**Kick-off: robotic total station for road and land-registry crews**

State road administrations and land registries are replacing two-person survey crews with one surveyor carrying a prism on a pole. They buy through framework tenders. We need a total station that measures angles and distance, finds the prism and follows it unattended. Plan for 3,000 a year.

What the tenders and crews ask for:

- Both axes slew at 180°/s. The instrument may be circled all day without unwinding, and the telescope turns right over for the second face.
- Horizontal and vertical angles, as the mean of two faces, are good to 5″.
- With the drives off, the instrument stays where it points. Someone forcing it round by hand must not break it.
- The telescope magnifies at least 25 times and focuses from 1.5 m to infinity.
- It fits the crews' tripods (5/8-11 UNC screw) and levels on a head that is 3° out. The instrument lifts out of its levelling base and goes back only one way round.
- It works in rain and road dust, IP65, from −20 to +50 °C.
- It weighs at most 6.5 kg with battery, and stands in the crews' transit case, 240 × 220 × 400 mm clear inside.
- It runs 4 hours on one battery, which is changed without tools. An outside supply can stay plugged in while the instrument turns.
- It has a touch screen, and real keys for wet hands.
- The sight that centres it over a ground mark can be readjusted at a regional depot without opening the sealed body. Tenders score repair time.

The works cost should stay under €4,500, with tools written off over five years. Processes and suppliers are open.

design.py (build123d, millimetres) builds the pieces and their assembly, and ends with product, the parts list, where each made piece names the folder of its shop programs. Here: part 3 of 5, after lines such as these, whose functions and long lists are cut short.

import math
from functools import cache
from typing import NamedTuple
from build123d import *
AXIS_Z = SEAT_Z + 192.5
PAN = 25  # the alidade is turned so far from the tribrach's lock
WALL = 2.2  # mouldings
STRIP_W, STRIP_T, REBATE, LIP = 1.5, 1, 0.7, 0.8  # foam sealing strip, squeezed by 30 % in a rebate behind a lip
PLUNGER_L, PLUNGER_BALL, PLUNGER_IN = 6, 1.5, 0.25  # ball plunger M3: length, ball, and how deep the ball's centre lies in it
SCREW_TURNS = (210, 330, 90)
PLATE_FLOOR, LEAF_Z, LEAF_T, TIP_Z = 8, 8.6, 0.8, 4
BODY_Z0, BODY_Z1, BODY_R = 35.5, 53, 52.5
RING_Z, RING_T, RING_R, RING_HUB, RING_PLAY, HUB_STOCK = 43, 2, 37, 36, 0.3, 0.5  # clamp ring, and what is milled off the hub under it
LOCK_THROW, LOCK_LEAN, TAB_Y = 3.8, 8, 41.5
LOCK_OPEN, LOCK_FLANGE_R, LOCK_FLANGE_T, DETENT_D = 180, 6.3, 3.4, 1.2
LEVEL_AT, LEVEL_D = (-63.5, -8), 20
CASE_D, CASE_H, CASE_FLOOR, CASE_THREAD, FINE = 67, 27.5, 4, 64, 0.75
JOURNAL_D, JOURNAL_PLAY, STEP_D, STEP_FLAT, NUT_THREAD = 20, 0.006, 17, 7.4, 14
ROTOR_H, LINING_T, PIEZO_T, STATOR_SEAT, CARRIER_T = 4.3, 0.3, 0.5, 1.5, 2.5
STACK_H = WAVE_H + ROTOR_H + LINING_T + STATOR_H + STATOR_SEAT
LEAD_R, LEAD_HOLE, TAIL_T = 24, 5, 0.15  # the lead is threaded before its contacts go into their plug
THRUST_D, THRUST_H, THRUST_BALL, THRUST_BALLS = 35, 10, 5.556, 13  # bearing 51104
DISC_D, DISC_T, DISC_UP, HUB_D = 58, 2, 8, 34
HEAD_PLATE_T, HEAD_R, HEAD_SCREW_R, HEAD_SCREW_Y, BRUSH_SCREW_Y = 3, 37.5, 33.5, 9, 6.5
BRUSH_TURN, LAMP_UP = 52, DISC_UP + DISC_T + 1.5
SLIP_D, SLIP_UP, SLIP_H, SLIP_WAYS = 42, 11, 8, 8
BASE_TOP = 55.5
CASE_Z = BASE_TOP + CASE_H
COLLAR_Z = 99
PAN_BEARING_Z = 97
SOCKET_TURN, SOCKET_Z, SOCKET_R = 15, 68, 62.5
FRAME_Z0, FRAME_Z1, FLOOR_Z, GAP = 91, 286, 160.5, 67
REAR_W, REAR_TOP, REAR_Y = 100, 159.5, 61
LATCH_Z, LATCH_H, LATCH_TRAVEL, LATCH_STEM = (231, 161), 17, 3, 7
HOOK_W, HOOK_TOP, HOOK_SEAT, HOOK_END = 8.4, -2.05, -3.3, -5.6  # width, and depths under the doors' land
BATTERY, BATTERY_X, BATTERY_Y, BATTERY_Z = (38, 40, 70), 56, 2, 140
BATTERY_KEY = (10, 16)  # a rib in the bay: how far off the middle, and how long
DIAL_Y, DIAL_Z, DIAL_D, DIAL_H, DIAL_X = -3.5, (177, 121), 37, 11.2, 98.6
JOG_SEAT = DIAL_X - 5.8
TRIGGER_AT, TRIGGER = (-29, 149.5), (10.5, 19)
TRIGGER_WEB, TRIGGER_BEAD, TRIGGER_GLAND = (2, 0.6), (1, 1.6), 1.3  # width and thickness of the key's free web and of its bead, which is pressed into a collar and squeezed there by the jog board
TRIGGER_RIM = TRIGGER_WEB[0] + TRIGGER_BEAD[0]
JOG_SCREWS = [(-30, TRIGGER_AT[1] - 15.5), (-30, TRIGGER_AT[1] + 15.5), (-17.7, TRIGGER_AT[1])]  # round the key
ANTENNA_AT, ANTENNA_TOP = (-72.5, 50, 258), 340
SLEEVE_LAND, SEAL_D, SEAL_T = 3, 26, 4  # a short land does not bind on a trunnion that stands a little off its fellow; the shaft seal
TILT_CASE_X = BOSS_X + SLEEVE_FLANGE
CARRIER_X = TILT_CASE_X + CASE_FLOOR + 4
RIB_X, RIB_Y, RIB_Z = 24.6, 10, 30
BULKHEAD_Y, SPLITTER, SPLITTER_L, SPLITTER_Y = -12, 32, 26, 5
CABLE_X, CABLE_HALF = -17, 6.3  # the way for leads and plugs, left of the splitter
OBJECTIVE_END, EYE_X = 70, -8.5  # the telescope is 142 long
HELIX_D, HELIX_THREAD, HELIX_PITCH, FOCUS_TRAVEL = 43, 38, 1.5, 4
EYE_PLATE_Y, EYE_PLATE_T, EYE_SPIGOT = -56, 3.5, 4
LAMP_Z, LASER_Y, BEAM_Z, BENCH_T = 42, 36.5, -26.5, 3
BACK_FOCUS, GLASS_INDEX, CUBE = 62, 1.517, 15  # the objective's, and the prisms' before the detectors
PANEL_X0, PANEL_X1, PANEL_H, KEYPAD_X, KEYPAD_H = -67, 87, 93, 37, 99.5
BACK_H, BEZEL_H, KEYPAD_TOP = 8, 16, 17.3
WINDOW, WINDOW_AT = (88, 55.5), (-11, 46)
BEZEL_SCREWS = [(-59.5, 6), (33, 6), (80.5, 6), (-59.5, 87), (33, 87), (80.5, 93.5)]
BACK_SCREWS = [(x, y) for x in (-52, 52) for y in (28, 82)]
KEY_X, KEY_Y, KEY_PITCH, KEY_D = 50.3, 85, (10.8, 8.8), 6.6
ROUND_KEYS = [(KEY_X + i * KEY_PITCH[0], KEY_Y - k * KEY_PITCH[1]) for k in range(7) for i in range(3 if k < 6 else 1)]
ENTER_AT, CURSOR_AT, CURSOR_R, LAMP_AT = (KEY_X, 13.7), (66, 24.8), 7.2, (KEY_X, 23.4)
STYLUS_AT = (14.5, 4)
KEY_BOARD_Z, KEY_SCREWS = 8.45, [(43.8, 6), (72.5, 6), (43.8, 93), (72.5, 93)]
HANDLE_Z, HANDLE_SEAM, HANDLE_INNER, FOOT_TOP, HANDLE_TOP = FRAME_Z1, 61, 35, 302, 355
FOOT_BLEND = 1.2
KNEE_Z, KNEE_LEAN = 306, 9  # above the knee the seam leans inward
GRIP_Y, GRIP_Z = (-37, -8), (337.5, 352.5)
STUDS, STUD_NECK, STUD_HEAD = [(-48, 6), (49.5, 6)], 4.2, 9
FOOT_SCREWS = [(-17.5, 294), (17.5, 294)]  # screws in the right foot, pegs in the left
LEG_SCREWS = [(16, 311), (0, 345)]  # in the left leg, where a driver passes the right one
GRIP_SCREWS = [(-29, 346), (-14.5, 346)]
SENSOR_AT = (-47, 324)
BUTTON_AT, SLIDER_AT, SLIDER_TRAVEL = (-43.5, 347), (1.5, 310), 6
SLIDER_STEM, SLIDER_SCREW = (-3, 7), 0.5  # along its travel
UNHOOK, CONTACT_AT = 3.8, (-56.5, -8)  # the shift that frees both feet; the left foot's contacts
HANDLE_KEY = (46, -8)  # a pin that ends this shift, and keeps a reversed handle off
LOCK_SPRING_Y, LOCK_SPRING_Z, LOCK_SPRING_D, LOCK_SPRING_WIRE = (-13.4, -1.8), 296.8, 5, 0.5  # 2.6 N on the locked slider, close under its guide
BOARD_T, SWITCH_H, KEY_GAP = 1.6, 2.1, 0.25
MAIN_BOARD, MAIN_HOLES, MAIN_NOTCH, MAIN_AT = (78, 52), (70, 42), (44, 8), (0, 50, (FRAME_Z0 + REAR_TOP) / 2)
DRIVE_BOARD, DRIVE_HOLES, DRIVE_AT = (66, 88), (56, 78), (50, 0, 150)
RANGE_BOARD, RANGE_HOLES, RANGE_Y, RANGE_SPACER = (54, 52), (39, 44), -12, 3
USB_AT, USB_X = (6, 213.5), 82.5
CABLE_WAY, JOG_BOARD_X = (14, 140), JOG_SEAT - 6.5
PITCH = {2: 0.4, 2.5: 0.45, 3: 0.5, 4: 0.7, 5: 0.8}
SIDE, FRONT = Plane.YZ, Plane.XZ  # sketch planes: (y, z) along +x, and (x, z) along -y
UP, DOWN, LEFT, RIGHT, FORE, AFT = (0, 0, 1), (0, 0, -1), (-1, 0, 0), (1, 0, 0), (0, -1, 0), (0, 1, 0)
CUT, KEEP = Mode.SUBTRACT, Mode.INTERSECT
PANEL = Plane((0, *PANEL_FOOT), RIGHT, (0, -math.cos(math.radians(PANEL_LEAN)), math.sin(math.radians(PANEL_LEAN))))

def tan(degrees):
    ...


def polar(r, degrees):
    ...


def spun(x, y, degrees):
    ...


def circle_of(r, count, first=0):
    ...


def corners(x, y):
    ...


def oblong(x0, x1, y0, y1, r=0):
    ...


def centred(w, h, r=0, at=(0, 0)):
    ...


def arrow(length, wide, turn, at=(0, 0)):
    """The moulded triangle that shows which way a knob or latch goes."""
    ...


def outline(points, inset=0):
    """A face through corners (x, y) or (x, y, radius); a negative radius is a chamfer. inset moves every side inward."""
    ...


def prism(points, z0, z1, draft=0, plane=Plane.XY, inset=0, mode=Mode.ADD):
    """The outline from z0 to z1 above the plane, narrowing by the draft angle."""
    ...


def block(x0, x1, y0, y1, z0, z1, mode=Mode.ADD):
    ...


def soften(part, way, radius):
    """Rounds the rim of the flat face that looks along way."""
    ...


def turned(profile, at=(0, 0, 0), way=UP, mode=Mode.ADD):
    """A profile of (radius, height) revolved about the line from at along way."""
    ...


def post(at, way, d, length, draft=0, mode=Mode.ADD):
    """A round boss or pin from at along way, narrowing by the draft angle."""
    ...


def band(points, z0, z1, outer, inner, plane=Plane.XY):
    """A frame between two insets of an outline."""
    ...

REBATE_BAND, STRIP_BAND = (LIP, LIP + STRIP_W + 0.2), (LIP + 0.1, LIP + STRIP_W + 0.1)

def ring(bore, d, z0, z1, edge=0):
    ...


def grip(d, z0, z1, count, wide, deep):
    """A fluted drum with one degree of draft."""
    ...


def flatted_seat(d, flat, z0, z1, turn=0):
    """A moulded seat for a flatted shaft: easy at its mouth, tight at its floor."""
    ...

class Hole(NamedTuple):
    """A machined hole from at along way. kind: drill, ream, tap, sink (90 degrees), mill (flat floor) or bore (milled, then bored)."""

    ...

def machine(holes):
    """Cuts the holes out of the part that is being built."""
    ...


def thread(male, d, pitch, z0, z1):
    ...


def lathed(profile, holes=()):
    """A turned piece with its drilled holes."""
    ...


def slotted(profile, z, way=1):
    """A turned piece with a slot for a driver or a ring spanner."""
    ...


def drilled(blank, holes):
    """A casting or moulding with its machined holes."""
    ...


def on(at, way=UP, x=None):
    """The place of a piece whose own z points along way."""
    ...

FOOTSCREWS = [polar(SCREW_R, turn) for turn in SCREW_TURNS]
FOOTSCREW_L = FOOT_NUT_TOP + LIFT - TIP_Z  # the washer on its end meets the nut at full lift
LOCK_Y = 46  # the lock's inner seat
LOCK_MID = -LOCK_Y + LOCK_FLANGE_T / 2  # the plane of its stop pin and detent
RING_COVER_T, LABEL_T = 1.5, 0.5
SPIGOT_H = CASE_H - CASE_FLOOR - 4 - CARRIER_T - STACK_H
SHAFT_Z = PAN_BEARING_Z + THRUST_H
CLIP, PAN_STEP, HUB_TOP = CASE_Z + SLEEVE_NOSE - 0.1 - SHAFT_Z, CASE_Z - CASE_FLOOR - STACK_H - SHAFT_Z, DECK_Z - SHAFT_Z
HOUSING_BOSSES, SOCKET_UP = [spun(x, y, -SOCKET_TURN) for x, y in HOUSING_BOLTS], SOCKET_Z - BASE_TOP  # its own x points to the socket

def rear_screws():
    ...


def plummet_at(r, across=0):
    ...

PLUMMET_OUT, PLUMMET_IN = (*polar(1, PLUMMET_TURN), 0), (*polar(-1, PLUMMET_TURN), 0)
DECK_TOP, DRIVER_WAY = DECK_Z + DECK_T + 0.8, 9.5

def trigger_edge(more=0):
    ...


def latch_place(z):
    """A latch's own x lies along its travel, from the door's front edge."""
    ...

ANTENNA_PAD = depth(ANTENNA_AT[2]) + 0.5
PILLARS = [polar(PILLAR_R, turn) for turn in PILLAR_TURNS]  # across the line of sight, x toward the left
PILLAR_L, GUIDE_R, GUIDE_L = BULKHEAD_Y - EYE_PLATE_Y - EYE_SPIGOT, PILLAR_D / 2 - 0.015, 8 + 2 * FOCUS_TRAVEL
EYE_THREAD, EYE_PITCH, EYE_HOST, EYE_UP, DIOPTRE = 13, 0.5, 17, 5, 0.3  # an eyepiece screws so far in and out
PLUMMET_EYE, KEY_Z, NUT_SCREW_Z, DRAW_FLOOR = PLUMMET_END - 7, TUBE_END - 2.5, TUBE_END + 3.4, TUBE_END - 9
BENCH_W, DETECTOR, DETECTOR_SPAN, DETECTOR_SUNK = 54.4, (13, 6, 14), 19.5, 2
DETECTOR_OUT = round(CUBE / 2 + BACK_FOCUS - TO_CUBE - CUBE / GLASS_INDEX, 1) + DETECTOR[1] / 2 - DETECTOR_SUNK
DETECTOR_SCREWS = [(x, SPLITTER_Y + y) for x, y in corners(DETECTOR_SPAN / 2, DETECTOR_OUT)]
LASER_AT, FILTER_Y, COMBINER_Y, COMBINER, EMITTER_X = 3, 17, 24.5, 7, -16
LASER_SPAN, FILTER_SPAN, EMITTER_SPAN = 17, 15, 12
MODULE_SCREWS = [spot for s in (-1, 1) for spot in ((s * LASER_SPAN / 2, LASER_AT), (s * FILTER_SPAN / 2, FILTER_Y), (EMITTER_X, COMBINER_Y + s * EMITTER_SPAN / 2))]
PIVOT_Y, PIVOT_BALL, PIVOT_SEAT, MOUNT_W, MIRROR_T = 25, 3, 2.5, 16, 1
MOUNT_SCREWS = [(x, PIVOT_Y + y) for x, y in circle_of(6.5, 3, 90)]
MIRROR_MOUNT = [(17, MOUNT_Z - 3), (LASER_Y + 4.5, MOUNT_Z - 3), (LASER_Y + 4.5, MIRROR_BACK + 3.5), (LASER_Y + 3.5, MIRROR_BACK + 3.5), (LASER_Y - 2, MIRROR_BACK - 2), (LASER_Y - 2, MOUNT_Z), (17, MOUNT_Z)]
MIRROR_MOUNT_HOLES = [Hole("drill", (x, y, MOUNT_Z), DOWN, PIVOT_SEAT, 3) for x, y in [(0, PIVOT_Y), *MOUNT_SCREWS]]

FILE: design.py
RANGE_SCREWS = [(x, RANGE_Y + y) for x, y in corners(RANGE_HOLES[0] / 2, RANGE_HOLES[1] / 2)]


def bench_holes(taps):
    return [Hole("tap", (x, y, BENCH_T), DOWN, 2, BENCH_T) for x, y in taps] + [Hole("drill", (x, y, BENCH_T), DOWN, 2.2, BENCH_T) for x, y in corners(RIB_X, RIB_Y)]


RECEIVER_BENCH_HOLES = bench_holes(DETECTOR_SCREWS)
LASER_BENCH_HOLES = [*bench_holes(MODULE_SCREWS + MOUNT_SCREWS + RANGE_SCREWS), Hole("drill", (0, PIVOT_Y, BENCH_T), DOWN, PIVOT_SEAT, BENCH_T)]


def receiver_bench_flat():
    with BuildSketch() as flat:
        RectangleRounded(BENCH_W, 29, 2)
        with Locations((0, SPLITTER_Y)):
            RectangleRounded(28, 2 * DETECTOR_OUT + DETECTOR[1] + 1, 2)
            Circle(CUBE / 2 - 0.5, mode=CUT)
        add(outline(oblong(-40, CABLE_X, -CABLE_HALF, CABLE_HALF, 1.5)), mode=CUT)
    return flat.sketch


def laser_bench_flat():
    with BuildSketch() as flat:
        add(outline(oblong(-BENCH_W / 2, BENCH_W / 2, -37.5, LASER_Y - 2.7, 4)))
        for window in (oblong(-40, CABLE_X, -CABLE_HALF, CABLE_HALF, 1.5), oblong(-15, 15, -32, -12, 3)):
            add(outline(window), mode=CUT)
    return flat.sketch


def make_receiver_bench():
    with BuildPart() as bench:
        extrude(receiver_bench_flat(), BENCH_T, dir=UP)
        machine(RECEIVER_BENCH_HOLES)
    return bench.part


def make_laser_bench():
    with BuildPart() as bench:
        extrude(laser_bench_flat(), BENCH_T, dir=UP)
        machine(LASER_BENCH_HOLES)
    return bench.part


def make_mirror_mount():
    with BuildPart() as mount:
        prism(MIRROR_MOUNT, -MOUNT_W / 2, MOUNT_W / 2, plane=SIDE)
        machine(MIRROR_MOUNT_HOLES)
    return mount.part


# ======== Control panel

PANEL_EDGE = [(PANEL_X0, 0, 5), (PANEL_X1, 0, 5), (PANEL_X1, KEYPAD_H, 5), (KEYPAD_X, KEYPAD_H, 4), (KEYPAD_X, PANEL_H, 1), (PANEL_X0, PANEL_H, 5)]
PANEL_LEAD = (0, 62)  # the cables' way into the frame
SCREW_FLOOR = BACK_H + 2.5  # where the bezel's screws bear
DISPLAY, MAT_Z = (102, 66, 5.5), KEYPAD_TOP - 3


NOSE_RIM = oblong(-56.6, 56.6, 20, 91.1, 3)  # the frame's nose
KEY_PROPS = [(x, y) for x in (45, 78.2) for y in (36, 62)]  # they back the key board


def make_nose_seal():
    return band(NOSE_RIM, REBATE - STRIP_T, REBATE, *STRIP_BAND)


def panel_rebate():
    return band(PANEL_EDGE, BACK_H - REBATE, BACK_H + 0.5, *REBATE_BAND)


def make_bezel_seal():
    return band(PANEL_EDGE, BACK_H - REBATE, BACK_H - REBATE + STRIP_T, *STRIP_BAND)


def stylus_bore(mode=CUT):
    return post((PANEL_X1 + 0.5, *STYLUS_AT), LEFT, 3.9, 41, 0.55, mode)


def make_panel_back():
    with BuildPart() as back:
        prism(PANEL_EDGE, BACK_H, 0, 6)
        soften(back, DOWN, 1.5)
        with BuildPart(mode=CUT):
            prism(PANEL_EDGE, BACK_H, WALL, 6, inset=WALL)
            for x, y in BEZEL_SCREWS:
                post((x, y, BACK_H), DOWN, 7, BACK_H, -1, CUT)
            prism(oblong(PANEL_X1 - 42.5, PANEL_X1 + 3, STYLUS_AT[0] - 3.2, STYLUS_AT[0] + 3.2, 1.5), BACK_H - 0.8, 0, -1, mode=CUT)  # the stylus's sheath
        stylus_bore()
        add([panel_rebate(), band(NOSE_RIM, 0, REBATE, *REBATE_BAND)], mode=CUT)
        for x, y in KEY_PROPS:
            post((x, y, KEY_BOARD_Z), DOWN, 2, KEY_BOARD_Z - WALL, -1)
        for x, y in BEZEL_SCREWS:
            post((x, y, BACK_H), DOWN, 3.5, 6.3, 0.55, CUT)  # for a heat-set insert
        for x, y in BACK_SCREWS:
            post((x, y, 0), UP, 3.4, 3, mode=CUT)
        prism(centred(30, 14, 3, PANEL_LEAD), 0, 3, -1, mode=CUT)
    return back.part


def bezel_body(wall=0):
    with BuildPart() as body:
        prism(PANEL_EDGE, BACK_H - wall, KEYPAD_TOP - wall, 5, inset=wall)
        if not wall:
            soften(body, UP, 1)
        for x0, x1, top, high in ((-80, KEYPAD_X + 1, BEZEL_H, PANEL_H), (KEYPAD_X + 1, 100, KEYPAD_TOP + 0.1, KEYPAD_H)):  # the face, and its bevelled top edge
            prism([(-5, top - wall), (high - 9.5, top - wall), (high + 5, top - wall - 5.5), (high + 5, 25), (-5, 25)], x0, x1 + wall * (1 if x0 < 0 else 0), plane=SIDE, mode=CUT)
    return body.part


def cursor_key(turn):
    """One of the four arrow keys round the cursor's middle."""
    shape = [(CURSOR_R - 2.7, -2.6, 0.8), (CURSOR_R + 2.9, -5.9, 1.6), (CURSOR_R + 2.9, 5.9, 1.6), (CURSOR_R - 2.7, 2.6, 0.8)]
    return [(CURSOR_AT[0] + spun(x, y, turn)[0], CURSOR_AT[1] + spun(x, y, turn)[1], r) for x, y, r in shape]


def cursor_guard(turn):
    """The raised spoke between two arrow keys."""
    return [(CURSOR_AT[0] + spun(x, y, turn)[0], CURSOR_AT[1] + spun(x, y, turn)[1], r) for x, y, r in ((3, -0.8, 0), (11.5, -1.7, 0.9), (11.5, 1.7, 0.9), (3, 0.8, 0))]


KEY_SHAPES = [centred(9.6, 9.6, 2.5, ENTER_AT), *[cursor_key(turn) for turn in (0, 90, 180, 270)]]
KEY_SPOTS = [*ROUND_KEYS, ENTER_AT, *[(CURSOR_AT[0] + x, CURSOR_AT[1] + y) for x, y in circle_of(CURSOR_R, 4)]]


def make_bezel():
    with BuildPart() as bezel:
        add(bezel_body())
        with BuildPart(mode=CUT):
            add(bezel_body(2))
            for x, y in BEZEL_SCREWS:
                post((x, y, BACK_H - 3), UP, 7.8, 13, -1, CUT)
            for x, y in KEY_SCREWS:
                post((x, y, KEY_BOARD_Z + BOARD_T), UP, 4.6, 6, -1, CUT)
        prism(centred(*WINDOW, 1, WINDOW_AT), BEZEL_H - 2.1, BEZEL_H + 1, -25, mode=CUT)
        add([prism(cursor_guard(turn), KEYPAD_TOP - 0.1, KEYPAD_TOP + 1, 8, mode=Mode.PRIVATE) for turn in (45, 135, 225, 315)])
        prism(centred(7.6, 7.6, 1.2, CURSOR_AT), KEYPAD_TOP - 0.1, KEYPAD_TOP + 1, 8)
        prism(centred(5, 5, 1, CURSOR_AT), KEYPAD_TOP - 0.3, KEYPAD_TOP + 1.1, -15, mode=CUT)
        add([post((x, y, SCREW_FLOOR), UP, 5.2, 8, -1.5, Mode.PRIVATE) for x, y in BEZEL_SCREWS], mode=CUT)
        add([post((x, y, BACK_H - 1), UP, 2.9, 4, mode=Mode.PRIVATE) for x, y in BEZEL_SCREWS], mode=CUT)
        add([post((x, y, KEY_BOARD_Z + BOARD_T), UP, 1.85, 5.3, 0.5, Mode.PRIVATE) for x, y in KEY_SCREWS], mode=CUT)
        add([post((x, y, MAT_Z), UP, KEY_D + 0.5, 4, -1, Mode.PRIVATE) for x, y in ROUND_KEYS], mode=CUT)
        add([prism(shape, MAT_Z, KEYPAD_TOP + 1, -1, inset=-0.2, mode=Mode.PRIVATE) for shape in KEY_SHAPES], mode=CUT)
        post((*LAMP_AT, MAT_Z), UP, 2.5, 4, mode=CUT)
    return bezel.part


MAT_EDGE, MAT_FOOT = oblong(44.2, 79, 8.6, 89.6, 2), KEY_BOARD_Z + BOARD_T - 0.7  # the board squeezes its rim by 12 %


def make_key_mat():
    web, plunger = MAT_Z + 1, MAT_Z - KEY_BOARD_Z - BOARD_T - SWITCH_H - KEY_GAP
    with BuildPart() as mat:
        prism(MAT_EDGE, MAT_FOOT, web)
        prism(MAT_EDGE, MAT_FOOT, MAT_Z, inset=1.5, mode=CUT)
        add([post((x, y, MAT_Z), DOWN, 3, plunger, 3, Mode.PRIVATE) for x, y in KEY_SPOTS])
        add([post((x, y, web), UP, KEY_D, 3.4, 3, Mode.PRIVATE) for x, y in ROUND_KEYS])
        add([prism(shape, web, web + 3.4, 3, mode=Mode.PRIVATE) for shape in KEY_SHAPES])
        post((*LAMP_AT, web), UP, 2.2, 1.8, 3)  # light guide
        fillet(mat.edges().group_by(Axis.Z)[-1], 0.5)
    return mat.part


def make_display():
    with BuildPart() as display:
        prism(centred(*DISPLAY[:2], 1), -DISPLAY[2], 0)
        prism(centred(70, 50, 2), -DISPLAY[2] - 4, -DISPLAY[2])  # its computer
    return display.part


REAR_EDGE = centred(REAR_W - 0.8, REAR_TOP - FRAME_Z0 - 0.8, 4)


def rear_rebate():
    return band(REAR_EDGE, -0.5, REBATE, *REBATE_BAND)


def make_rear_seal():
    return band(REAR_EDGE, REBATE - STRIP_T, REBATE, *STRIP_BAND)


def make_rear_cover():
    """Closes the main board's bay."""
    spots = [(x, z - MAIN_AT[2]) for x, z in rear_screws()]
    with BuildPart() as cover:
        prism(REAR_EDGE, 0, 7, 3)
        soften(cover, UP, 3)
        with BuildPart(mode=CUT):
            prism(REAR_EDGE, 0, 7 - WALL, 3, inset=WALL)
            for x, y in spots:
                prism(centred(14, 14, 4, (x + math.copysign(2.8, x), y + math.copysign(2.8, y))), -1, 7, -1, mode=CUT)
        add(rear_rebate(), mode=CUT)
        for x, y in spots:
            post((x, y, 2.5), UP, 5, 6, -1.5, CUT)
            post((x, y, 0), UP, 2.9, 3, mode=CUT)
    return cover.part


# ======== Handle

def leaning(side, x, lean, points, wall=0):
    """An outline of (y, z) on a side plane that passes x at the knee and leans inward."""
    up = Vector(-side * math.sin(math.radians(lean)), 0, math.cos(math.radians(lean)))
    plane = Plane((side * x, 0, KNEE_Z), AFT, Vector(AFT).cross(up))
    return plane * outline([(y, (z - KNEE_Z) / up.Z, *r) for y, z, *r in points], wall)


def outboard(side):
    """All that lies beyond the seam of a handle leg, seen from the front."""
    return [(side * x, z) for x, z in ((HANDLE_SEAM, 250), (120, 250), (120, 390), (handle_seam(390), 390), (HANDLE_SEAM, KNEE_Z))]


def foot_section(half, rise=0, top=FOOT_TOP):
    return [(-half, HANDLE_Z + rise, 1.6), (half, HANDLE_Z + rise, 1.6), (half - 2.4, top, 3), (2.4 - half, top, 3)]


def foot_shell(side, wall=0):
    with BuildPart() as foot:
        loft([leaning(side, HANDLE_SEAM + 2, 0, foot_section(27.6, -0.02), wall), leaning(side, HANDLE_INNER + wall, 0, foot_section(27, 0.25, FOOT_TOP - 0.6), wall * 1.1)], ruled=True)
        if not wall:
            soften(foot, (-side, 0, 0), 1.3)
    return foot.part


def foot_cap(side, wall=0):
    rows = [(HANDLE_SEAM - 2, 0, 27.7, -0.02, FOOT_TOP), (78 - wall / 2, 6, 26.4, 0.4, FOOT_TOP - 0.9), (86 - wall, 12, 15 + wall / 2, 0.8, FOOT_TOP - 1.3)]
    with BuildPart() as foot:
        loft([leaning(side, x, lean, foot_section(*section), wall) for x, lean, *section in rows], ruled=True)
    return foot.part


LEFT_LEG = [(-11.5, 295), (21, 295), (29.5, 311, 6), (29.5, 338, 3), (0, HANDLE_TOP, 6), (-43, HANDLE_TOP, 3.5)]
LEFT_LEG_END = [(-7, 295), (10, 295), (11.5, 311, 20), (6, 338, 20), (-2, HANDLE_TOP - 0.6, 6), (-39.5, HANDLE_TOP - 0.6, 5)]


def right_leg(top=GRIP_Z[1], narrow=0):
    front, back = (lambda z: -8.3 - 0.536 * (z - 296) + narrow), (lambda z: 13 - 0.36 * (z - 296) - narrow)
    return [(front(295), 295), (back(295), 295), (back(top), top, 9 - narrow), (front(top), top, 3 + narrow / 2)]


def grip_section():
    return [(GRIP_Y[0] - 0.9, GRIP_Z[1] - 0.3, 2.8), (GRIP_Y[0] + 7, GRIP_Z[0], 8), (GRIP_Y[1], GRIP_Z[0] + 0.3, 8), (GRIP_Y[1] - 1, GRIP_Z[1] - 0.3, 5)]


GRIP_END, LEG_FACE = 1 - HANDLE_INNER, 53.5  # the inner faces of the left and the right leg


@cache
def shell_body(side, wall=0):
    """The inner half of a leg, reaching out past the seam; the right one carries the grip."""
    with BuildPart() as body:
        if side < 0:
            prism(LEFT_LEG, -HANDLE_SEAM - 2, GRIP_END - wall, 1, SIDE, wall)
            if not wall:
                soften(body, RIGHT, 1.5)
        else:
            prism(right_leg(), HANDLE_SEAM + 2, 45, 0.7, SIDE, wall - 0.1)
            prism([(LEG_FACE, 285), (90, 285), (90, 370), (47, 370), (47, 339.5), (52.5, 335, 7), (LEG_FACE, 320, 30)], -60, 60, plane=FRONT, inset=wall, mode=KEEP)
            prism(grip_section(), 54, GRIP_END + 1.5 * wall, 0.55, SIDE, wall)
        add(foot_shell(side, wall))
        if not wall:
            fillet(body.edges(Select.NEW), FOOT_BLEND)
    return body.part

def flared(leg, z):
    """A leg's outline whose front blends into the foot from this height."""
    (y0, z0), (y1, z1, _) = leg[0], leg[-1]
    y = y0 + (y1 - y0) * (z - z0) / (z1 - z0)
    return [(y - 3.4, z0), *leg[1:], (y, z, FOOT_BLEND), (y - 3.4, z - 2.6)]


@cache
def cap_body(side, wall=0):
    """The outer half of a leg, reaching in past the seam."""
    with BuildPart() as body:
        if side < 0:
            start = [(y + (y - end[0]) / 10, z, *r) for (y, z, *r), end in zip(LEFT_LEG, LEFT_LEG_END)]
            rim = [leaning(-1, 83 - wall, 16.5, LEFT_LEG_END, 0.8 * wall)] if wall else [leaning(-1, x, 16.5, flared(LEFT_LEG_END, FOOT_TOP - 0.4), inset) for x, inset in ((81.6, -0.3), (82.6, 0.5), (83, 1.6))]
            loft([leaning(-1, HANDLE_SEAM - 2, KNEE_LEAN, start if wall else flared(start, FOOT_TOP + 0.6), wall), *rim], ruled=True)
        else:
            rows = [(HANDLE_SEAM - 2, 0, 0), (66.5, 2, 0.8), (72.5, 7.5, 1.9), (77.5, 16, 3.2), (80.5, 28, 5.2)]
            loft([leaning(1, x - wall * k / 4, KNEE_LEAN, right_leg(GRIP_Z[1] - drop, narrow), wall * (1 - k / 14)) for k, (x, drop, narrow) in enumerate(rows)])
        add(foot_cap(side, wall))
        if side > 0 and not wall:
            fillet([edge for edge in body.edges(Select.NEW) if abs((edge @ 0.5).X) > HANDLE_SEAM], FOOT_BLEND)
    return body.part


def handle_screws(side):
    return LEG_SCREWS if side < 0 else FOOT_SCREWS


def handle_tubes(side):
    return FOOT_SCREWS + (LEG_SCREWS if side < 0 else [])


def handle_seam(z):
    return HANDLE_SEAM - max(z - KNEE_Z, 0) * tan(KNEE_LEAN)


def handle_screw_seat(z):
    return handle_seam(z) - 4


def handle_shell(side):
    """An inner half with its screw tubes; the screws go in from the telescope's side."""
    with BuildPart() as shell:
        add(shell_body(side))
        with BuildPart(mode=CUT):
            add(shell_body(side, WALL))
            for y, z in handle_tubes(side):
                post((side * 64, y, z), (-side, 0, 0), 7.4, 32, -0.5, CUT)
                if z < FOOT_TOP:
                    prism(centred(2, 20, 0, (y, z)), side * 64, side * 32, -0.5, SIDE, mode=CUT)
            prism(centred(STUD_HEAD + 3.6, 2 * STUD_NECK - 0.6, 1, (STUDS[side > 0][1], HANDLE_Z)), side * 64, side * 32, -0.5, SIDE, mode=CUT)  # the pad that the stud's head bears on
            if side > 0:
                seat, ledge = LOCK_SPRING_Y[0] - 0.07, LOCK_SPRING_Z - LOCK_SPRING_D / 2 - 0.2
                prism([(seat - 2.4, ledge - 1.2), (seat + 1.2, ledge - 1.2), (seat + 1.2, ledge), (seat, ledge), (seat, FOOT_TOP), (seat - 1.4, FOOT_TOP), (seat - 1.4, ledge + 1), (seat - 2.4, ledge + 1)],
                      64, 32, -0.5, SIDE, mode=CUT)  # the seat of the lock's spring
                for (y, z), outward in zip(GRIP_SCREWS, (-5, 5)):
                    prism(centred(15, 20, 0, (y + outward, z)), GRIP_END + 11, GRIP_END, -1, SIDE, mode=CUT)
        prism(outboard(side), -70, 70, plane=FRONT, mode=CUT)
        for y, z in handle_tubes(side):
            post((side * handle_screw_seat(z), y, z), (-side, 0, 0), 4.6, 26, -0.5, CUT)
            post((side * 50, y, z), (side, 0, 0), 2.4, 14, -0.5, CUT)
    return shell.part


def stud_slot(x0, x1, half, y):
    """A slot in a foot's floor, open toward the seam."""
    flare = abs(x1 - x0) * tan(1)
    return prism([(x0, y - half, half - 0.2), (x1, y - half - flare), (x1, y + half + flare), (x0, y + half, half - 0.2)], HANDLE_Z - 1, HANDLE_Z + STUD_NECK + 0.6, mode=Mode.PRIVATE)


def left_slots():
    """A keyhole for the stud, and the seat of the contact pad."""
    x, y = STUDS[0]
    return [stud_slot(x + 2.7, x - 6, 2.7, y), stud_slot(x - UNHOOK + STUD_HEAD / 2 + 0.3, -64, STUD_HEAD / 2 + 0.3, y), stud_slot(CONTACT_AT[0] + 3.05, -64, 3.05, CONTACT_AT[1])]


def right_slot():
    return stud_slot(STUDS[1][0] - UNHOOK - 2, 64, 2.7, STUDS[1][1])


def leg_front():
    """The plane of the left leg's front: x along the handle, y up the leg, z toward the user."""
    (y0, z0), (y1, z1, _) = LEFT_LEG[0], LEFT_LEG[-1]
    up = Vector(0, y1 - y0, z1 - z0).normalized()
    out = Vector(RIGHT).cross(up)
    across = Vector(RIGHT) - out * tan(1)
    return Plane(Vector(-HANDLE_SEAM - 2, y0, z0) + up * ((BUTTON_AT[1] - z0) / up.Z) + across * (BUTTON_AT[0] + HANDLE_SEAM + 2), across, across.cross(up))


LABEL_RECESS = [(-15, -46, 1), (7, -46, 1), (7, -6.5, 1), (-9.7, -6.5, 1)]
LEFT_LEG_HOLES = [Hole("drill", (SENSOR_AT[0], 30, SENSOR_AT[1]), FORE, 12, 4), Hole("drill", tuple(leg_front().origin), tuple(-leg_front().z_dir), 6, 2.4)]  # search sensor and button


def left_leg_moulding():
    with BuildPart() as leg:
        add(handle_shell(-1))
        add(left_slots(), mode=CUT)
        for y, z in GRIP_SCREWS:
            post((GRIP_END + 1, y, z), LEFT, 3.1, 5, -1, CUT)
        prism(LABEL_RECESS, -0.4, 0.5, -30, leg_front(), mode=CUT)
    return leg.part


def make_left_leg():
    return drilled(left_leg_moulding(), LEFT_LEG_HOLES)


def grip_moulding():
    with BuildPart() as grip_and_leg:
        add(handle_shell(1))
        add(right_slot(), mode=CUT)
        for y, z in GRIP_SCREWS:
            post((GRIP_END, y, z), RIGHT, 2.4, 9.5, 0.5, CUT)
        prism(oblong(SLIDER_AT[0] - SLIDER_STEM[1] - SLIDER_TRAVEL, SLIDER_AT[0] - SLIDER_STEM[0], SLIDER_AT[1] - 2.6, SLIDER_AT[1] + 2.6, 0.4), 52, 57.5, 0, SIDE, mode=CUT)
    return grip_and_leg.part


GRIP_HOLES = [Hole("drill", (STUDS[1][0] - UNHOOK, STUDS[1][1], HANDLE_Z), UP, STUD_HEAD + 0.6, STUD_NECK + 0.4),  # makes the slot a keyhole
              Hole("drill", (HANDLE_KEY[0] - UNHOOK / 2, HANDLE_KEY[1], HANDLE_Z), UP, UNHOOK + 3.4, WALL + 0.6)]


def make_grip():
    return drilled(grip_moulding(), GRIP_HOLES)


def handle_cap(side):
    with BuildPart() as cap:
        add(cap_body(side))
        with BuildPart(mode=CUT):
            add(cap_body(side, WALL))
            for y, z in handle_tubes(side):
                post((side * 55, y, z), (side, 0, 0), 5, 32, -0.5, CUT)
                if z < FOOT_TOP:
                    prism(centred(1.4, 20, 0, (y, z)), side * 55, side * 88, -0.5, SIDE, mode=CUT)
        prism(outboard(side), -70, 70, plane=FRONT, mode=KEEP)
        for y, z in handle_screws(side):
            post((side * (handle_seam(z) - 1), y, z), (side, 0, 0), 1.85, 8.5, 0.5, CUT)
        if side < 0:
            for y, z in FOOT_SCREWS:
                post((-HANDLE_SEAM, y, z), RIGHT, 2.5, 3.5, 1)
    return cap.part


def make_left_cap():
    return handle_cap(-1)


def make_right_cap():
    return handle_cap(1)


# ======== Latches, dials, keys and the handle's lock

SPRING_Y, SPRING_SEAT, RECESS_END, SPRING_D, SPRING_WIRE = 5, 3, 14.7, 2.6, 0.3  # the latch's springs


def spring_pocket(side):
    with BuildPart(mode=Mode.PRIVATE) as pocket:
        prism(oblong(SPRING_SEAT, 14, side * SPRING_Y - 2.1, side * SPRING_Y + 2.1), 2, 10, 1)
        prism([(0, 1), (15, 1), (15, 10.6), (0, 3.3)], -10, 10, plane=FRONT, mode=KEEP)
    return pocket.part


def make_latch():
    with BuildPart() as latch:
        prism(oblong(-0.7, 11.5, -LATCH_H / 2, LATCH_H / 2, 0.8), 2.15, 13, 1)
        prism([(-2, 2), (13, 2), (13, 11.2), (5.2, 7.2), (3.6, 7.7, 0.6), (2.4, 5.8), (-2, 3.7)], -10, 10, plane=FRONT, mode=KEEP)
        prism(arrow(2.6, 3.2, 0), -0.25, 0.1, -35, Plane((7.2, 0, 8.22), (7.8, 0, 4), (-4, 0, 7.8)), mode=CUT)
        add([spring_pocket(side) for side in (-1, 1)], mode=CUT)
        prism(centred(5, 5, 0.6, (LATCH_STEM, 0)), 2.15, HOOK_TOP - 0.3, 0.5)
        post((LATCH_STEM, 0, HOOK_TOP - 0.3), UP, 1.85, 8.4, 0.5, CUT)
    return latch.part


def make_latch_hook():
    """Its ramp of 35 degrees draws the latch back as the door is pushed shut; a square seat on the stem keeps it straight."""
    with BuildPart() as hook:
        prism(oblong(2.3, 10.5, -HOOK_W / 2, HOOK_W / 2, 0.6), HOOK_TOP, HOOK_END, 1)
        prism([(2.3, HOOK_TOP - 0.35), (4.5, HOOK_END), (0, HOOK_END), (0, HOOK_TOP - 0.35)], -6, 6, plane=FRONT, mode=CUT)
        prism(centred(5.1, 5.1, 0.6, (LATCH_STEM, 0)), HOOK_TOP, HOOK_TOP - 0.3, mode=CUT)
        post((LATCH_STEM, 0, HOOK_SEAT), DOWN, 4.3, 3, -1, CUT)
        post((LATCH_STEM, 0, HOOK_SEAT), UP, 2.4, 2, mode=CUT)
    return hook.part


def make_latch_spring():
    return lathed(ring(SPRING_D - 2 * SPRING_WIRE, SPRING_D, 0, RECESS_END - SPRING_SEAT))


def make_jog_dial():
    with BuildPart() as dial:
        grip(DIAL_D, 0, 8, 24, 3.4, 0.7)
        turned([(0, 8), (DIAL_D / 2 - 1, 8), (13, DIAL_H, 1.5), (11, DIAL_H - 0.4), (0, DIAL_H - 0.5)])
        add([Rot(0, 0, turn) * prism([(13, 8), (17.4, 8), (17.3, 9, 0.5), (13.2, DIAL_H)], -0.6, 0.6, plane=FRONT, mode=Mode.PRIVATE) for turn in range(0, 360, 12)])
        turned([(4.7, 0), (15.7, 0), (15.4, 7, 1.5), (12, 8.7), (4.9, 8.7)], mode=CUT)
        post((0, 0, 0), UP, 11, 1.5, mode=CUT)
        prism(centred(0.9, 10), 0, 6, 1, mode=CUT)  # lets the spring ring close the hub
        flatted_seat(6, 1.5, 1.5, 9.3)  # for the flatted 6 mm shaft of an 11 mm encoder
    return dial.part


def make_trigger_key():
    """It hangs in a thin web, just clear of its switch; the bead round the web is its seal."""
    (y, z), x, web = TRIGGER_AT, JOG_BOARD_X + SWITCH_H + KEY_GAP, JOG_BOARD_X + TRIGGER_GLAND - TRIGGER_WEB[1]
    with BuildPart() as key:
        prism(trigger_edge(TRIGGER_RIM), JOG_BOARD_X, JOG_BOARD_X + TRIGGER_BEAD[1], plane=SIDE)
        prism(trigger_edge(TRIGGER_WEB[0]), JOG_BOARD_X, web, plane=SIDE, mode=CUT)
        prism(trigger_edge(TRIGGER_WEB[0]), web + TRIGGER_WEB[1], x, plane=SIDE, mode=CUT)
        with BuildPart():
            prism(trigger_edge(), web, x + 13, 1, SIDE)
            prism([(web, y - 7), (web, y + 7), (x + 11, y + 7), (x + 10.7, y + 3.5, 4), (x + 4.2, y - 7)], z - 12, z + 12, mode=KEEP)
        prism(centred(5, 7.5, 1, TRIGGER_AT), web, x, 3, SIDE, mode=CUT)  # room for the switch
    return key.part


CUP_H = 5.5
CUP_EDGE = [(2.55, -7.6), (19.6, -7.6, 2), (19.6, 7.6, 2), (1.9, 7.6)]  # its open side is bonded to the cover's wall


def make_latch_cup():
    """Shuts the hook's window from inside the cover."""
    with BuildPart() as cup:
        prism(CUP_EDGE, 0, -CUP_H, 1)
        prism(oblong(-2, 18, -6, 6, 0.6), 0, 1.4 - CUP_H, 1, mode=CUT)
    return cup.part


HANDLE_STUD = [(0, -6), (2, -6, -0.4), (2, -1.2), (1.55, -1.2), (1.55, 0), (2.55, 0), (2.55, STUD_NECK), (STUD_HEAD / 2, STUD_NECK), (STUD_HEAD / 2, STUD_NECK + 2.2, -0.4), (0, STUD_NECK + 2.2)]
HANDLE_STUD_THREADS = [thread(True, 4, PITCH[4], -6, -1.2)]
FORK_T, FORK_W, FORK_X, FORK_Z = 1.5, 5.6, LEG_FACE + WALL + 0.1, HANDLE_Z + STUD_NECK + 0.3
FORK_WALL, FORK_ARM, FORK_TOP = FORK_X - STUDS[1][0], SLIDER_AT[0] - SLIDER_SCREW - STUDS[1][1], SLIDER_AT[1] - FORK_Z
LOCK_SPRING_X, TONGUE_W, TONGUE_L = FORK_X + FORK_T / 2, 3.2, 5  # the arm's tongue, which carries the spring
SLIDER_EDGE = [(-8.5, -7, 3), (15.5, -7, 6), (15.5, 7, 6), (-8.5, 7, 3)]


def make_handle_stud():
    return slotted(HANDLE_STUD, HANDLE_STUD[-1][1])


def make_lock_slider():
    stem = oblong(*SLIDER_STEM, -2.5, 2.5, 0.6)
    with BuildPart() as slider:
        prism(SLIDER_EDGE, 0, 4.5, 10)
        soften(slider, UP, 1.2)
        for x in (-1, 3.5, 8):
            prism(centred(2, 10, 0.8, (x, 0)), 4.5, 5.7, 10)
        with BuildPart(mode=CUT):
            prism(SLIDER_EDGE, 0, 2.8, 10, inset=1.7)
            prism(stem, -0.1, 5, -0.5, mode=CUT)
        prism(stem, 0, LEG_FACE - 0.1 - FORK_X, 0.5)
        post((SLIDER_SCREW, 0, LEG_FACE - 0.1 - FORK_X), UP, 1.85, 5.7, 0.5, CUT)
    return slider.part


def fork_flat(length):
    """The tine, which stands between the stud's head and the foot's wall, and the arm that is bent up; the origin is on the stud's axis."""
    back, front, root = FORK_ARM - FORK_W / 2, FORK_ARM + FORK_W / 2, FORK_WALL - FORK_T - 0.05
    clear = STUD_HEAD / 2 + 0.25
    reach = SLIDER_TRAVEL - clear - 0.05
    with BuildSketch() as flat:
        add(outline([(-11.9, back - 1, 1), (root - 2, back - 1), (root, back), (length, back), (length, front), (root, front), (root - 2, -clear), (-clear, -clear, 1), (-clear, reach), (-11.9, reach, 1)]))
    return flat.sketch


def fork_tongue(at):
    """Its corners along and across the arm."""
    back = FORK_ARM - FORK_W / 2
    return [(at - TONGUE_W / 2, back), (at - TONGUE_W / 2, back - TONGUE_L, 1), (at + TONGUE_W / 2, back - TONGUE_L, 1), (at + TONGUE_W / 2, back)]


def make_lock_spring():
    return lathed(ring(LOCK_SPRING_D - 2 * LOCK_SPRING_WIRE, LOCK_SPRING_D, 0, LOCK_SPRING_Y[1] - LOCK_SPRING_Y[0]))


def make_lock_fork():
    wall, arm, top = FORK_WALL, FORK_ARM, FORK_TOP
    with BuildPart() as fork:
        extrude(fork_flat(wall - FORK_T + 0.01), FORK_T, dir=UP)
        prism([(wall - FORK_T - 0.05, 0), (wall + FORK_T, 0, 2 * FORK_T), (wall + FORK_T, top + 3), (wall, top + 3), (wall, FORK_T, FORK_T), (wall - FORK_T - 0.05, FORK_T)], FORK_W / 2 - arm, -FORK_W / 2 - arm, plane=FRONT)
        prism([(y, z, *r) for z, y, *r in fork_tongue(LOCK_SPRING_Z - FORK_Z)], wall, wall + FORK_T, plane=SIDE)
        post((wall, arm, top), RIGHT, 2.4, FORK_T, mode=CUT)
    return fork.part


# ======== Circuit boards, bare

KEY_BOARD = [(41.2, 2.8), (76.4, 2.8), (76.4, 10.4), (83.5, 10.4), (83.5, 89), (76.4, 89), (76.4, 96), (41.2, 96)]
JOG_BOARD = [(-17, 109), (10, 109), (10, 189), (-17, 189), (-17, 169), (-33.5, 169), (-38, 157.5), (-38, 141.5), (-33.5, 130), (-17, 130)]
CABLE_WINDOWS, WINDOW_D = {"Drive board": (CABLE_WAY[0], CABLE_WAY[1] - DRIVE_AT[2])}, 14
MAIN_CORNERS, RANGE_CORNERS = corners(MAIN_BOARD[0] / 2, MAIN_BOARD[1] / 2), corners(RANGE_BOARD[0] / 2, RANGE_BOARD[1] / 2)
MAIN_EDGE = [*MAIN_CORNERS[:3], *[(s * MAIN_NOTCH[0] / 2, MAIN_BOARD[1] / 2 - deep * MAIN_NOTCH[1]) for s, deep in ((1, 0), (1, 1), (-1, 1), (-1, 0))], MAIN_CORNERS[3]]
RANGE_EDGE = [*RANGE_CORNERS[:2], *[(x, s * CABLE_HALF - RANGE_Y) for x, s in ((RANGE_BOARD[0] / 2, -1), (-CABLE_X, -1), (-CABLE_X, 1), (RANGE_BOARD[0] / 2, 1))], *RANGE_CORNERS[2:]]
BOARDS = {  # outline, mounting holes, their size
    "Main board": (MAIN_EDGE, corners(MAIN_HOLES[0] / 2, MAIN_HOLES[1] / 2), 2.7),
    "Drive board": (corners(DRIVE_BOARD[0] / 2, DRIVE_BOARD[1] / 2), corners(DRIVE_HOLES[0] / 2, DRIVE_HOLES[1] / 2), 2.7),
    "Range board": (RANGE_EDGE, corners(RANGE_HOLES[0] / 2, RANGE_HOLES[1] / 2), 2.2),
    "Key board": (KEY_BOARD, KEY_SCREWS, 2.4),
    "Jog board": ([(y - DIAL_Y, z - TRIGGER_AT[1]) for y, z in JOG_BOARD], [(y - DIAL_Y, z - TRIGGER_AT[1]) for y, z in JOG_SCREWS], 2.4),
}


def bare_board(name):
    edge, holes, d = BOARDS[name]
    with BuildPart() as board:
        prism(edge, 0, BOARD_T)
        for x, y in holes:
            post((x, y, 0), UP, d, BOARD_T, mode=CUT)
        if name in CABLE_WINDOWS:
            post((*CABLE_WINDOWS[name], 0), UP, WINDOW_D, BOARD_T, mode=CUT)
    return board.part


def make_main_board():
    return bare_board("Main board")


def make_drive_board():
    return bare_board("Drive board")


def make_range_board():
    return bare_board("Range board")


def make_key_board():
    return bare_board("Key board")


def make_jog_board():
    return bare_board("Jog board")


# ======== Bought parts

@cache
def make_screw(kind, d, length):
    """ISO4762 cap, ISO10642 countersunk, ISO7045 pan head, ISO4026 set screw, or TAPPING."""
    r, tip = d / 2, [(0, -length), (d * 0.38, -length), (d / 2, d * 0.12 - length)]
    cap, pan = {2: 1.9, 2.5: 2.25, 3: 2.75, 4: 3.5}.get(d), min(d, 2.8)
    head = {
        "ISO4762": [(r, 0), (cap, 0), (cap, d, -d / 12), (0, d)],
        "ISO10642": [(r, -0.62 * d), (1.12 * d, 0), (0, 0)],
        "ISO7045": [(r, 0), (pan, 0), (pan, 0.8 * d, 0.4 * d), (0, 0.8 * d)],
        "TAPPING": [(r, 0), (0.95 * d, 0), (0.95 * d, 0.83 * d, 0.4 * d), (0, 0.83 * d)],
        "ISO4026": [(r, 0), (0, 0)],
    }[kind]
    top = head[-1][1]
    with BuildPart() as screw:
        turned(([(0, -length), (0.1 * d, -length), (r, 0.8 * d - length)] if kind == "TAPPING" else tip) + head)
        if kind in ("ISO7045", "TAPPING"):
            for w, h in ((1.1 * d, 0.22 * d), (0.22 * d, 1.1 * d)):
                prism(centred(w, h), top - 0.45 * d, top, mode=CUT)
        else:
            prism(circle_of({"ISO4762": 0.46, "ISO10642": 0.38, "ISO4026": 0.29}[kind] * d, 6), top - 0.5 * d, top, mode=CUT)
    return screw.part


def make_slotted_screw():
    with BuildPart() as screw:
        turned([(0, -4), (1.5, -4, -0.3), (1.5, 0), (3, 0), (3, 1.4, 0.6), (0, 1.4)])
        prism(centred(7, 0.7), 0.7, 2, mode=CUT)
    return screw.part


def make_disc(d, t, bore=0, edge=0):
    """Glasses, rings, pins and inserts that are plain rounds."""
    return lathed(ring(bore, d, 0, t, edge) if bore else [(0, 0), (d / 2, 0, -edge), (d / 2, t, -edge), (0, t)])


def make_insert():
    return lathed(ring(2.5, 3.5, -4, 0))


def make_o_ring(bore, cord):
    with BuildPart() as seal:
        Torus(bore / 2 + cord / 2, cord / 2)
    return seal.part


def make_round_nut(thread_d, d, t):
    with BuildPart() as nut:
        turned(ring(thread_d, d, 0, t))
        with PolarLocations(d / 2, 2):
            Box(d / 8, d / 7, 3 * t, mode=CUT)
    return nut.part


def make_wave_washer(d, bore, t, fitted, waves=3):
    def wave(r):
        return Edge.make_spline([(*polar(r, a), (fitted - t) / 2 * (1 + math.cos(math.radians(waves * a)))) for a in range(0, 360, 5)], periodic=True)

    with BuildPart() as washer:
        extrude(Face.make_surface_from_curves(wave(bore / 2), wave(d / 2)), t, dir=UP)
    return washer.part


def make_thrust_washer(bore):
    with BuildPart() as washer:
        turned(ring(bore, THRUST_D, 0, (THRUST_H - 0.55 * THRUST_BALL) / 2, 0.3))
        with Locations((0, 0, THRUST_H / 2 + 0.02 * THRUST_BALL - 0.02)):
            Torus((JOURNAL_D + THRUST_D) / 4, 0.52 * THRUST_BALL, mode=CUT)
    return washer.part


def make_thrust_balls():
    track = (JOURNAL_D + THRUST_D) / 4
    with BuildPart() as balls:
        turned(ring(2 * track - 1.16 * THRUST_BALL, 2 * track + 1.16 * THRUST_BALL, -1, 1))
        with PolarLocations(track, THRUST_BALLS):
            Sphere(THRUST_BALL / 2)
    return balls.part


def make_circlip():
    with BuildPart() as clip:
        post((0, 0.5, 0), UP, 23.2, 1.2)
        prism(oblong(-5.8, 5.8, -13, -8, 1), 0, 1.2)
        post((0, 0, 0), UP, 19, 1.2, mode=CUT)
        block(-1.8, 1.8, -15, 0, 0, 2, CUT)
        for x in (-3.8, 3.8):
            post((x, -10.9, 0), UP, 2, 1.2, mode=CUT)
    return clip.part


def make_lens(d, t, front, back=0):
    """A lens that is t thick at its rim; its faces bulge so far, or are hollow."""
    faces = [Edge.make_three_point_arc((0, z + sag), (d / 4, z + sag * 0.755), (d / 2, z)) if sag else Edge.make_line((0, z), (d / 2, z)) for z, sag in ((0, -back), (t, front))]
    with BuildPart() as lens:
        revolve(FRONT * Face(Wire([*faces, *(Edge.make_line(faces[0] @ end, faces[1] @ end) for end in (0, 1))])), Axis.Z)
    return lens.part


def make_box(x, y, z):
    """Prisms and small modules that are plain blocks."""
    with BuildPart() as part:
        prism(centred(x, y, 0.3), 0, z)
    return part.part


def make_fold_prism(side, length):
    """A square prism whose far end is cut at 45 degrees; the light enters by its flat side."""
    with BuildPart() as fold:
        prism([(-side / 2, 0), (side / 2, 0), (side / 2, length), *[(-side / 2, length - side)] * (length > side)], -side / 2, side / 2, plane=FRONT)
    return fold.part


def make_ball(d):
    with BuildPart() as ball:
        Sphere(d / 2)
    return ball.part


def make_plunger():
    with BuildPart() as body:
        turned([(PLUNGER_BALL / 2 + 0.03, 0), (1.5, 0, -0.3), (1.5, PLUNGER_L), (0, PLUNGER_L), (0, 1.4), (PLUNGER_BALL / 2 + 0.03, 1.4)])
        prism(circle_of(0.87, 6), PLUNGER_L - 1.5, PLUNGER_L, mode=CUT)
    return body.part


def make_shaft_seal():
    lip = JOURNAL_D / 2 - 0.2
    return lathed([(SEAL_D / 2 + 0.05, 0), (SEAL_D / 2 + 0.05, SEAL_T, -0.4), (11.4, SEAL_T), (lip + 0.6, 2.2), (lip, 0.6), (lip + 0.7, 0.3), (11.7, 2.8), (11.7, 0)])


def make_stylus():
    return lathed([(0, -38), (0.6, -38), (1.6, -34), (1.96, 0), (3.75, 0), (3.75, 2, 0.8), (0, 2)])


def make_porro_prism():
    with BuildPart() as porro:
        prism(oblong(-7, 15, -9, 9, 2), 0, -22)
        prism([(-7, 0), (15, 0), (15, -14), (7, -22), (-7, -22)], -10, 10, plane=FRONT, mode=KEEP)
    return porro.part


def make_module(body, span, hole, ear=1.5):
    """A boxed unit with a screwed ear at each end."""
    with BuildPart() as module:
        prism(centred(*body[:2], 1), 0, body[2])
        prism(centred(span + 2 * hole + 0.6, 2 * hole + 0.6, 1), 0, ear)
        for x in (-span / 2, span / 2):
            post((x, 0, 0), UP, hole, ear, mode=CUT)
    return module.part


def make_detector():
    """Its chip lies on the floor of the recess."""
    with BuildPart() as detector:
        add(make_module(DETECTOR, DETECTOR_SPAN, 2.8))
        post((0, -DETECTOR[1] / 2, CUBE / 2), AFT, 8, DETECTOR_SUNK, mode=CUT)
    return detector.part


def make_attenuator():
    with BuildPart() as attenuator:
        add(make_module((10, 6, COMBINER), FILTER_SPAN, 2.2))
        post((0, -3, RIB_Z + BEAM_Z), AFT, 4, 6, mode=CUT)
    return attenuator.part


def make_usb_module():
    with BuildPart() as module:
        add(make_module((25, 18, 8), 30, 2.4))
        block(-11, 1.5, 0, 10, 1.5, 6.5, CUT)  # USB type A
        block(3.5, 10.5, 3, 10, 2.5, 5.7, CUT)  # USB mini-B
    return module.part


def make_read_head():
    with BuildPart() as head:
        prism(oblong(30, HEAD_R, -12, 12, 1), 0, 3)
        block(23, HEAD_R, -6, 6, 0, LAMP_UP)
        block(22, 30, -7, 7, DISC_UP - 1.5, LAMP_UP, CUT)
        post((HEAD_SCREW_R, 0, LAMP_UP), DOWN, 2, 5, mode=CUT)
        for s in (-1, 1):
            post((HEAD_SCREW_R, s * HEAD_SCREW_Y, 0), UP, 2.8, 3, mode=CUT)
    return head.part


def make_code_lamp():
    with BuildPart() as lamp:
        prism(oblong(23, HEAD_R, -6, 6, 1), LAMP_UP, LAMP_UP + 4)
        post((HEAD_SCREW_R, 0, LAMP_UP), UP, 2.2, 4, mode=CUT)
    return lamp.part


def make_slip_rings():
    grooves = [p for k in range(SLIP_WAYS) for p in ((SLIP_D / 2, 0.6 + 0.9 * k), (SLIP_D / 2 - 0.3, 0.85 + 0.9 * k), (SLIP_D / 2, 1.1 + 0.9 * k))]
    return lathed([(HUB_D / 2, 0), (SLIP_D / 2, 0), *grooves, (SLIP_D / 2, SLIP_H), (HUB_D / 2, SLIP_H)])


def make_brush_block():
    with BuildPart() as brushes:
        prism(oblong(30, HEAD_R, -9.3, 9.3, 1), 0, 3)
        block(30, HEAD_R, -4, 4, 0, SLIP_UP + SLIP_H - 0.5)
        block(SLIP_D / 2 + 0.02, 30, -4, 4, SLIP_UP + 0.5, SLIP_UP + SLIP_H - 0.5)
        for s in (-1, 1):
            post((HEAD_SCREW_R, s * BRUSH_SCREW_Y, 0), UP, 2.8, 3, mode=CUT)
    return brushes.part


def make_jog_encoder():
    with BuildPart() as body:
        prism(centred(12, 12, -0.8), -6.5, 0)
        post((0, 0, 0), UP, 7, 5)
        post((0, 0, -3), UP, 5.1, 8, mode=CUT)
    return body.part


def make_jog_shaft():
    with BuildPart() as shaft:
        turned([(0, -2.4), (2.5, -2.4), (2.5, 5.5), (3, 5.5), (3, 15, -0.5), (0, 15)])
        block(1.5, 4, -4, 4, 7, 15, CUT)
    return shaft.part


def make_circular_level():
    with BuildPart() as level:
        turned([(0, 0), (LEVEL_D / 2, 0), (LEVEL_D / 2, 9.5, 0.6), (7.5, 9.5), (7.5, 8.5), (0, 8.8)])
        for x, y in circle_of(6.5, 3):
            post((x, y, 0), UP, 2, 5, mode=CUT)
    return level.part


def make_hole_plug():
    return lathed([(0, -0.7), (3.4, -0.7), (3.4, -3), (DRIVER_WAY / 2 + 0.25, -3, -0.6), (DRIVER_WAY / 2 + 0.25, 0), (5.5, 0), (5.5, 0.8, -0.4), (0, 0.8)])


def make_socket():
    return lathed([(0, -9), (6, -9, -0.5), (6, 0), (7.5, 0), (7.5, 2), (5.5, 2), (5.5, 8), (4, 8), (4, 2), (0, 2)])


def make_socket_cap():
    return lathed([(5.35, 0), (7, 0), (7, 3), (8, 3), (8, 5.5, 1), (6.5, 5.5), (6.5, 8.5, 2), (0, 9), (0, 6), (5.35, 6)])


def make_antenna():
    out, tall = ANTENNA_AT[1] - ANTENNA_PAD, ANTENNA_TOP - ANTENNA_AT[2]
    with BuildPart() as antenna:
        turned([(0, -8), (3.15, -8), (3.15, 0), (4.8, 0), (4.8, out), (0, out)], way=AFT)
        turned([(0, -5.5), (5.2, -5.5, 2), (5.2, 16), (4.2, 20), (3.6, tall, 3.4), (0, tall)], (0, out, 0))
    return antenna.part


def make_battery():
    with BuildPart() as battery:
        prism(centred(*BATTERY[1:], 3.5), 0, BATTERY[0])
        fillet(battery.edges().group_by(Axis.Z)[-1], 2)
        chamfer(battery.edges().group_by(Axis.Z)[0], 0.8)
        prism(centred(3, 4.4, 0, (BATTERY_KEY[0], BATTERY[2] / 2)), 0, BATTERY_KEY[1] + 1, mode=CUT)  # the groove that keys it
    return battery.part


def make_battery_contacts():
    with BuildPart() as contacts:
        prism(centred(19.9, 7.9, 1), 0, -2)
        prism(centred(23, 11, 1), -2, -6)
    return contacts.part


def make_handle_button():
    with BuildPart() as button:
        post((0, 0, 0), DOWN, 5.95, 3.2)
        prism(centred(14.4, 7.4, 3.6), 0, 0.4)
        prism(centred(12.6, 5.6, 2.7), 0.4, 1.3, 20)
    return button.part


def make_sensor_module():
    return make_lens(11.95, 10, 0.8)


def make_lamp_module():
    """A round optical module whose slanted window lies flush with the cap."""
    with BuildPart() as lamp:
        post((0, 0, 0), UP, 11.95, 20)
        split(bisect_by=Plane((0, 0, 14.3), z_dir=(0, tan(22), 1)), keep=Keep.BOTTOM)
    return lamp.part


# ======== Places

HERE, TRIBRACH, SCOPE, ON_PANEL = Location(), Rot(0, 0, -PAN), Pos(0, 0, AXIS_Z), PANEL.location
LOCK = TRIBRACH * on((0, -LOCK_Y, BODY_Z0), FORE, RIGHT)
LOCK_KNOB = LOCK * Pos(0, 0, BODY_R - LOCK_Y + 0.6) * Rot(0, 0, -LOCK_LEAN)
HOUSING_PLACE = TRIBRACH * Rot(0, 0, SOCKET_TURN) * Pos(0, 0, BASE_TOP)
SOCKET = HOUSING_PLACE * on((SOCKET_R, 0, SOCKET_UP), RIGHT)
PLUMMET = on(plummet_at(0), PLUMMET_OUT, DOWN)
OVER = Rot(180, 0, 0)
SIDES = (-1, 1)
RING_COVER_Z = RING_Z - RING_PLAY - RING_COVER_T


def on_tilt_axis(x, way=None):
    return on((x, 0, AXIS_Z), way or (math.copysign(1, x), 0, 0), DOWN)


def on_sight(y, way=FORE, x=0):
    """On the telescope's line of sight."""
    return on((x, y, AXIS_Z), way, LEFT if way == FORE else RIGHT)


def up(z):
    return Pos(0, 0, z)


CASES = [TRIBRACH * on((0, 0, CASE_Z), DOWN, RIGHT), on_tilt_axis(TILT_CASE_X)]
STACKS = [on((0, 0, CASE_Z - CASE_FLOOR), DOWN, RIGHT), on_tilt_axis(CARRIER_X + CARRIER_T)]  # from the wave washer's seat toward the piezo ring
ROTORS = [CASES[0] * up(CASE_FLOOR), STACKS[1]]
STATORS = [place * up(STACK_H - STATOR_SEAT) * OVER for place in STACKS]
CARRIERS = [up(SHAFT_Z + PAN_STEP - CARRIER_T), on_tilt_axis(CARRIER_X)]
THRUSTS = [up(PAN_BEARING_Z), on_tilt_axis(CARRIER_X - THRUST_H)]
ENCODERS = [TRIBRACH * up(COLLAR_Z + HEAD_PLATE_T), on_tilt_axis(-TILT_CASE_X - HEAD_PLATE_T)]  # on the head plates' faces
HEADS = [place * Rot(0, 0, turn) for place in ENCODERS for turn in (0, 180)]
NUTS = [CARRIERS[0] * OVER, CARRIERS[1] * up(CARRIER_T), on_tilt_axis(-CARRIER_X - CARRIER_T)]
CAPS = [SCOPE, SCOPE * Rot(0, 180, 0)]
COLLAR_PLACE, FOCUS_PLACE = on_sight(EYE_PLATE_Y - EYE_PLATE_T, x=EYE_X), on_sight(BULKHEAD_Y - FOCUS_TRAVEL)
EYEPIECES = [COLLAR_PLACE * up(EYE_UP), PLUMMET * up(PLUMMET_EYE)]
LATCHES = [latch_place(z) for z in LATCH_Z]
DIALS = [on((JOG_SEAT, DIAL_Y, z), RIGHT, AFT) for z in DIAL_Z]
BENCH, UPPER_BENCH = SCOPE * up(-RIB_Z), SCOPE * up(RIB_Z + BENCH_T)  # their upper faces
RANGE = BENCH * Pos(0, RANGE_Y, -BENCH_T - RANGE_SPACER) * Rot(0, 180, 0)
MAIN = on((0, MAIN_AT[1] + BOARD_T, MAIN_AT[2]), FORE, RIGHT)
DRIVE = on(DRIVE_AT, RIGHT, AFT)
JOG = on((JOG_BOARD_X - BOARD_T, DIAL_Y, TRIGGER_AT[1]), RIGHT, AFT)
REAR = on((0, REAR_Y, MAIN_AT[2]), AFT, LEFT)
USB = on((-USB_X, *USB_AT), LEFT, FORE)
ANTENNA = Pos(ANTENNA_AT[0], ANTENNA_PAD, ANTENNA_AT[2])
SLIDER = on((LEG_FACE - 0.1, *SLIDER_AT), LEFT, FORE)
LID = STACKS[1] * up(STACK_H) * Rot(0, 0, 90)
GROMMETS = [CARRIERS[0] * Pos(0, LEAD_R), LID * Pos(0, -LEAD_R, SPIGOT_H)]
DETENT_Z, BALL_IN_USE = BODY_Z0 + LOCK_FLANGE_R + math.sqrt(PLUNGER_BALL ** 2 - DETENT_D ** 2) / 2, PLUNGER_IN + 0.2

PLUNGERS = [TRIBRACH * Pos(0, LOCK_MID, DETENT_Z - PLUNGER_IN), FOCUS_PLACE * on((PILLARS[2][0] - GUIDE_R - PLUNGER_BALL / 2 + BALL_IN_USE, PILLARS[2][1], 4), LEFT)]
BUSHES = [TRIBRACH * Pos(x, y) * Rot(0, 0, turn) for (x, y), turn in zip(FOOTSCREWS, SCREW_TURNS)]
FOOTSCREW_ENDS = [TRIBRACH * Pos(x, y, TIP_Z + FOOTSCREW_L) for x, y in FOOTSCREWS]
PAD_IN = 20
BATTERY_PADS = [on((-BATTERY_X - PAD_IN, BATTERY_Y + s * (BATTERY[1] / 2 + 0.3 + PAD_IN * tan(0.8)), BATTERY_Z), (-tan(0.8), -s, 0), UP) for s in SIDES]


def cap_screw(d, length):
    return make_screw("ISO4762", d, length)


def pan_screw(d, length):
    return make_screw("ISO7045", d, length)


def tapping(d, length):
    return make_screw("TAPPING", d, length)


def set_screw(d, length):
    return make_screw("ISO4026", d, length)
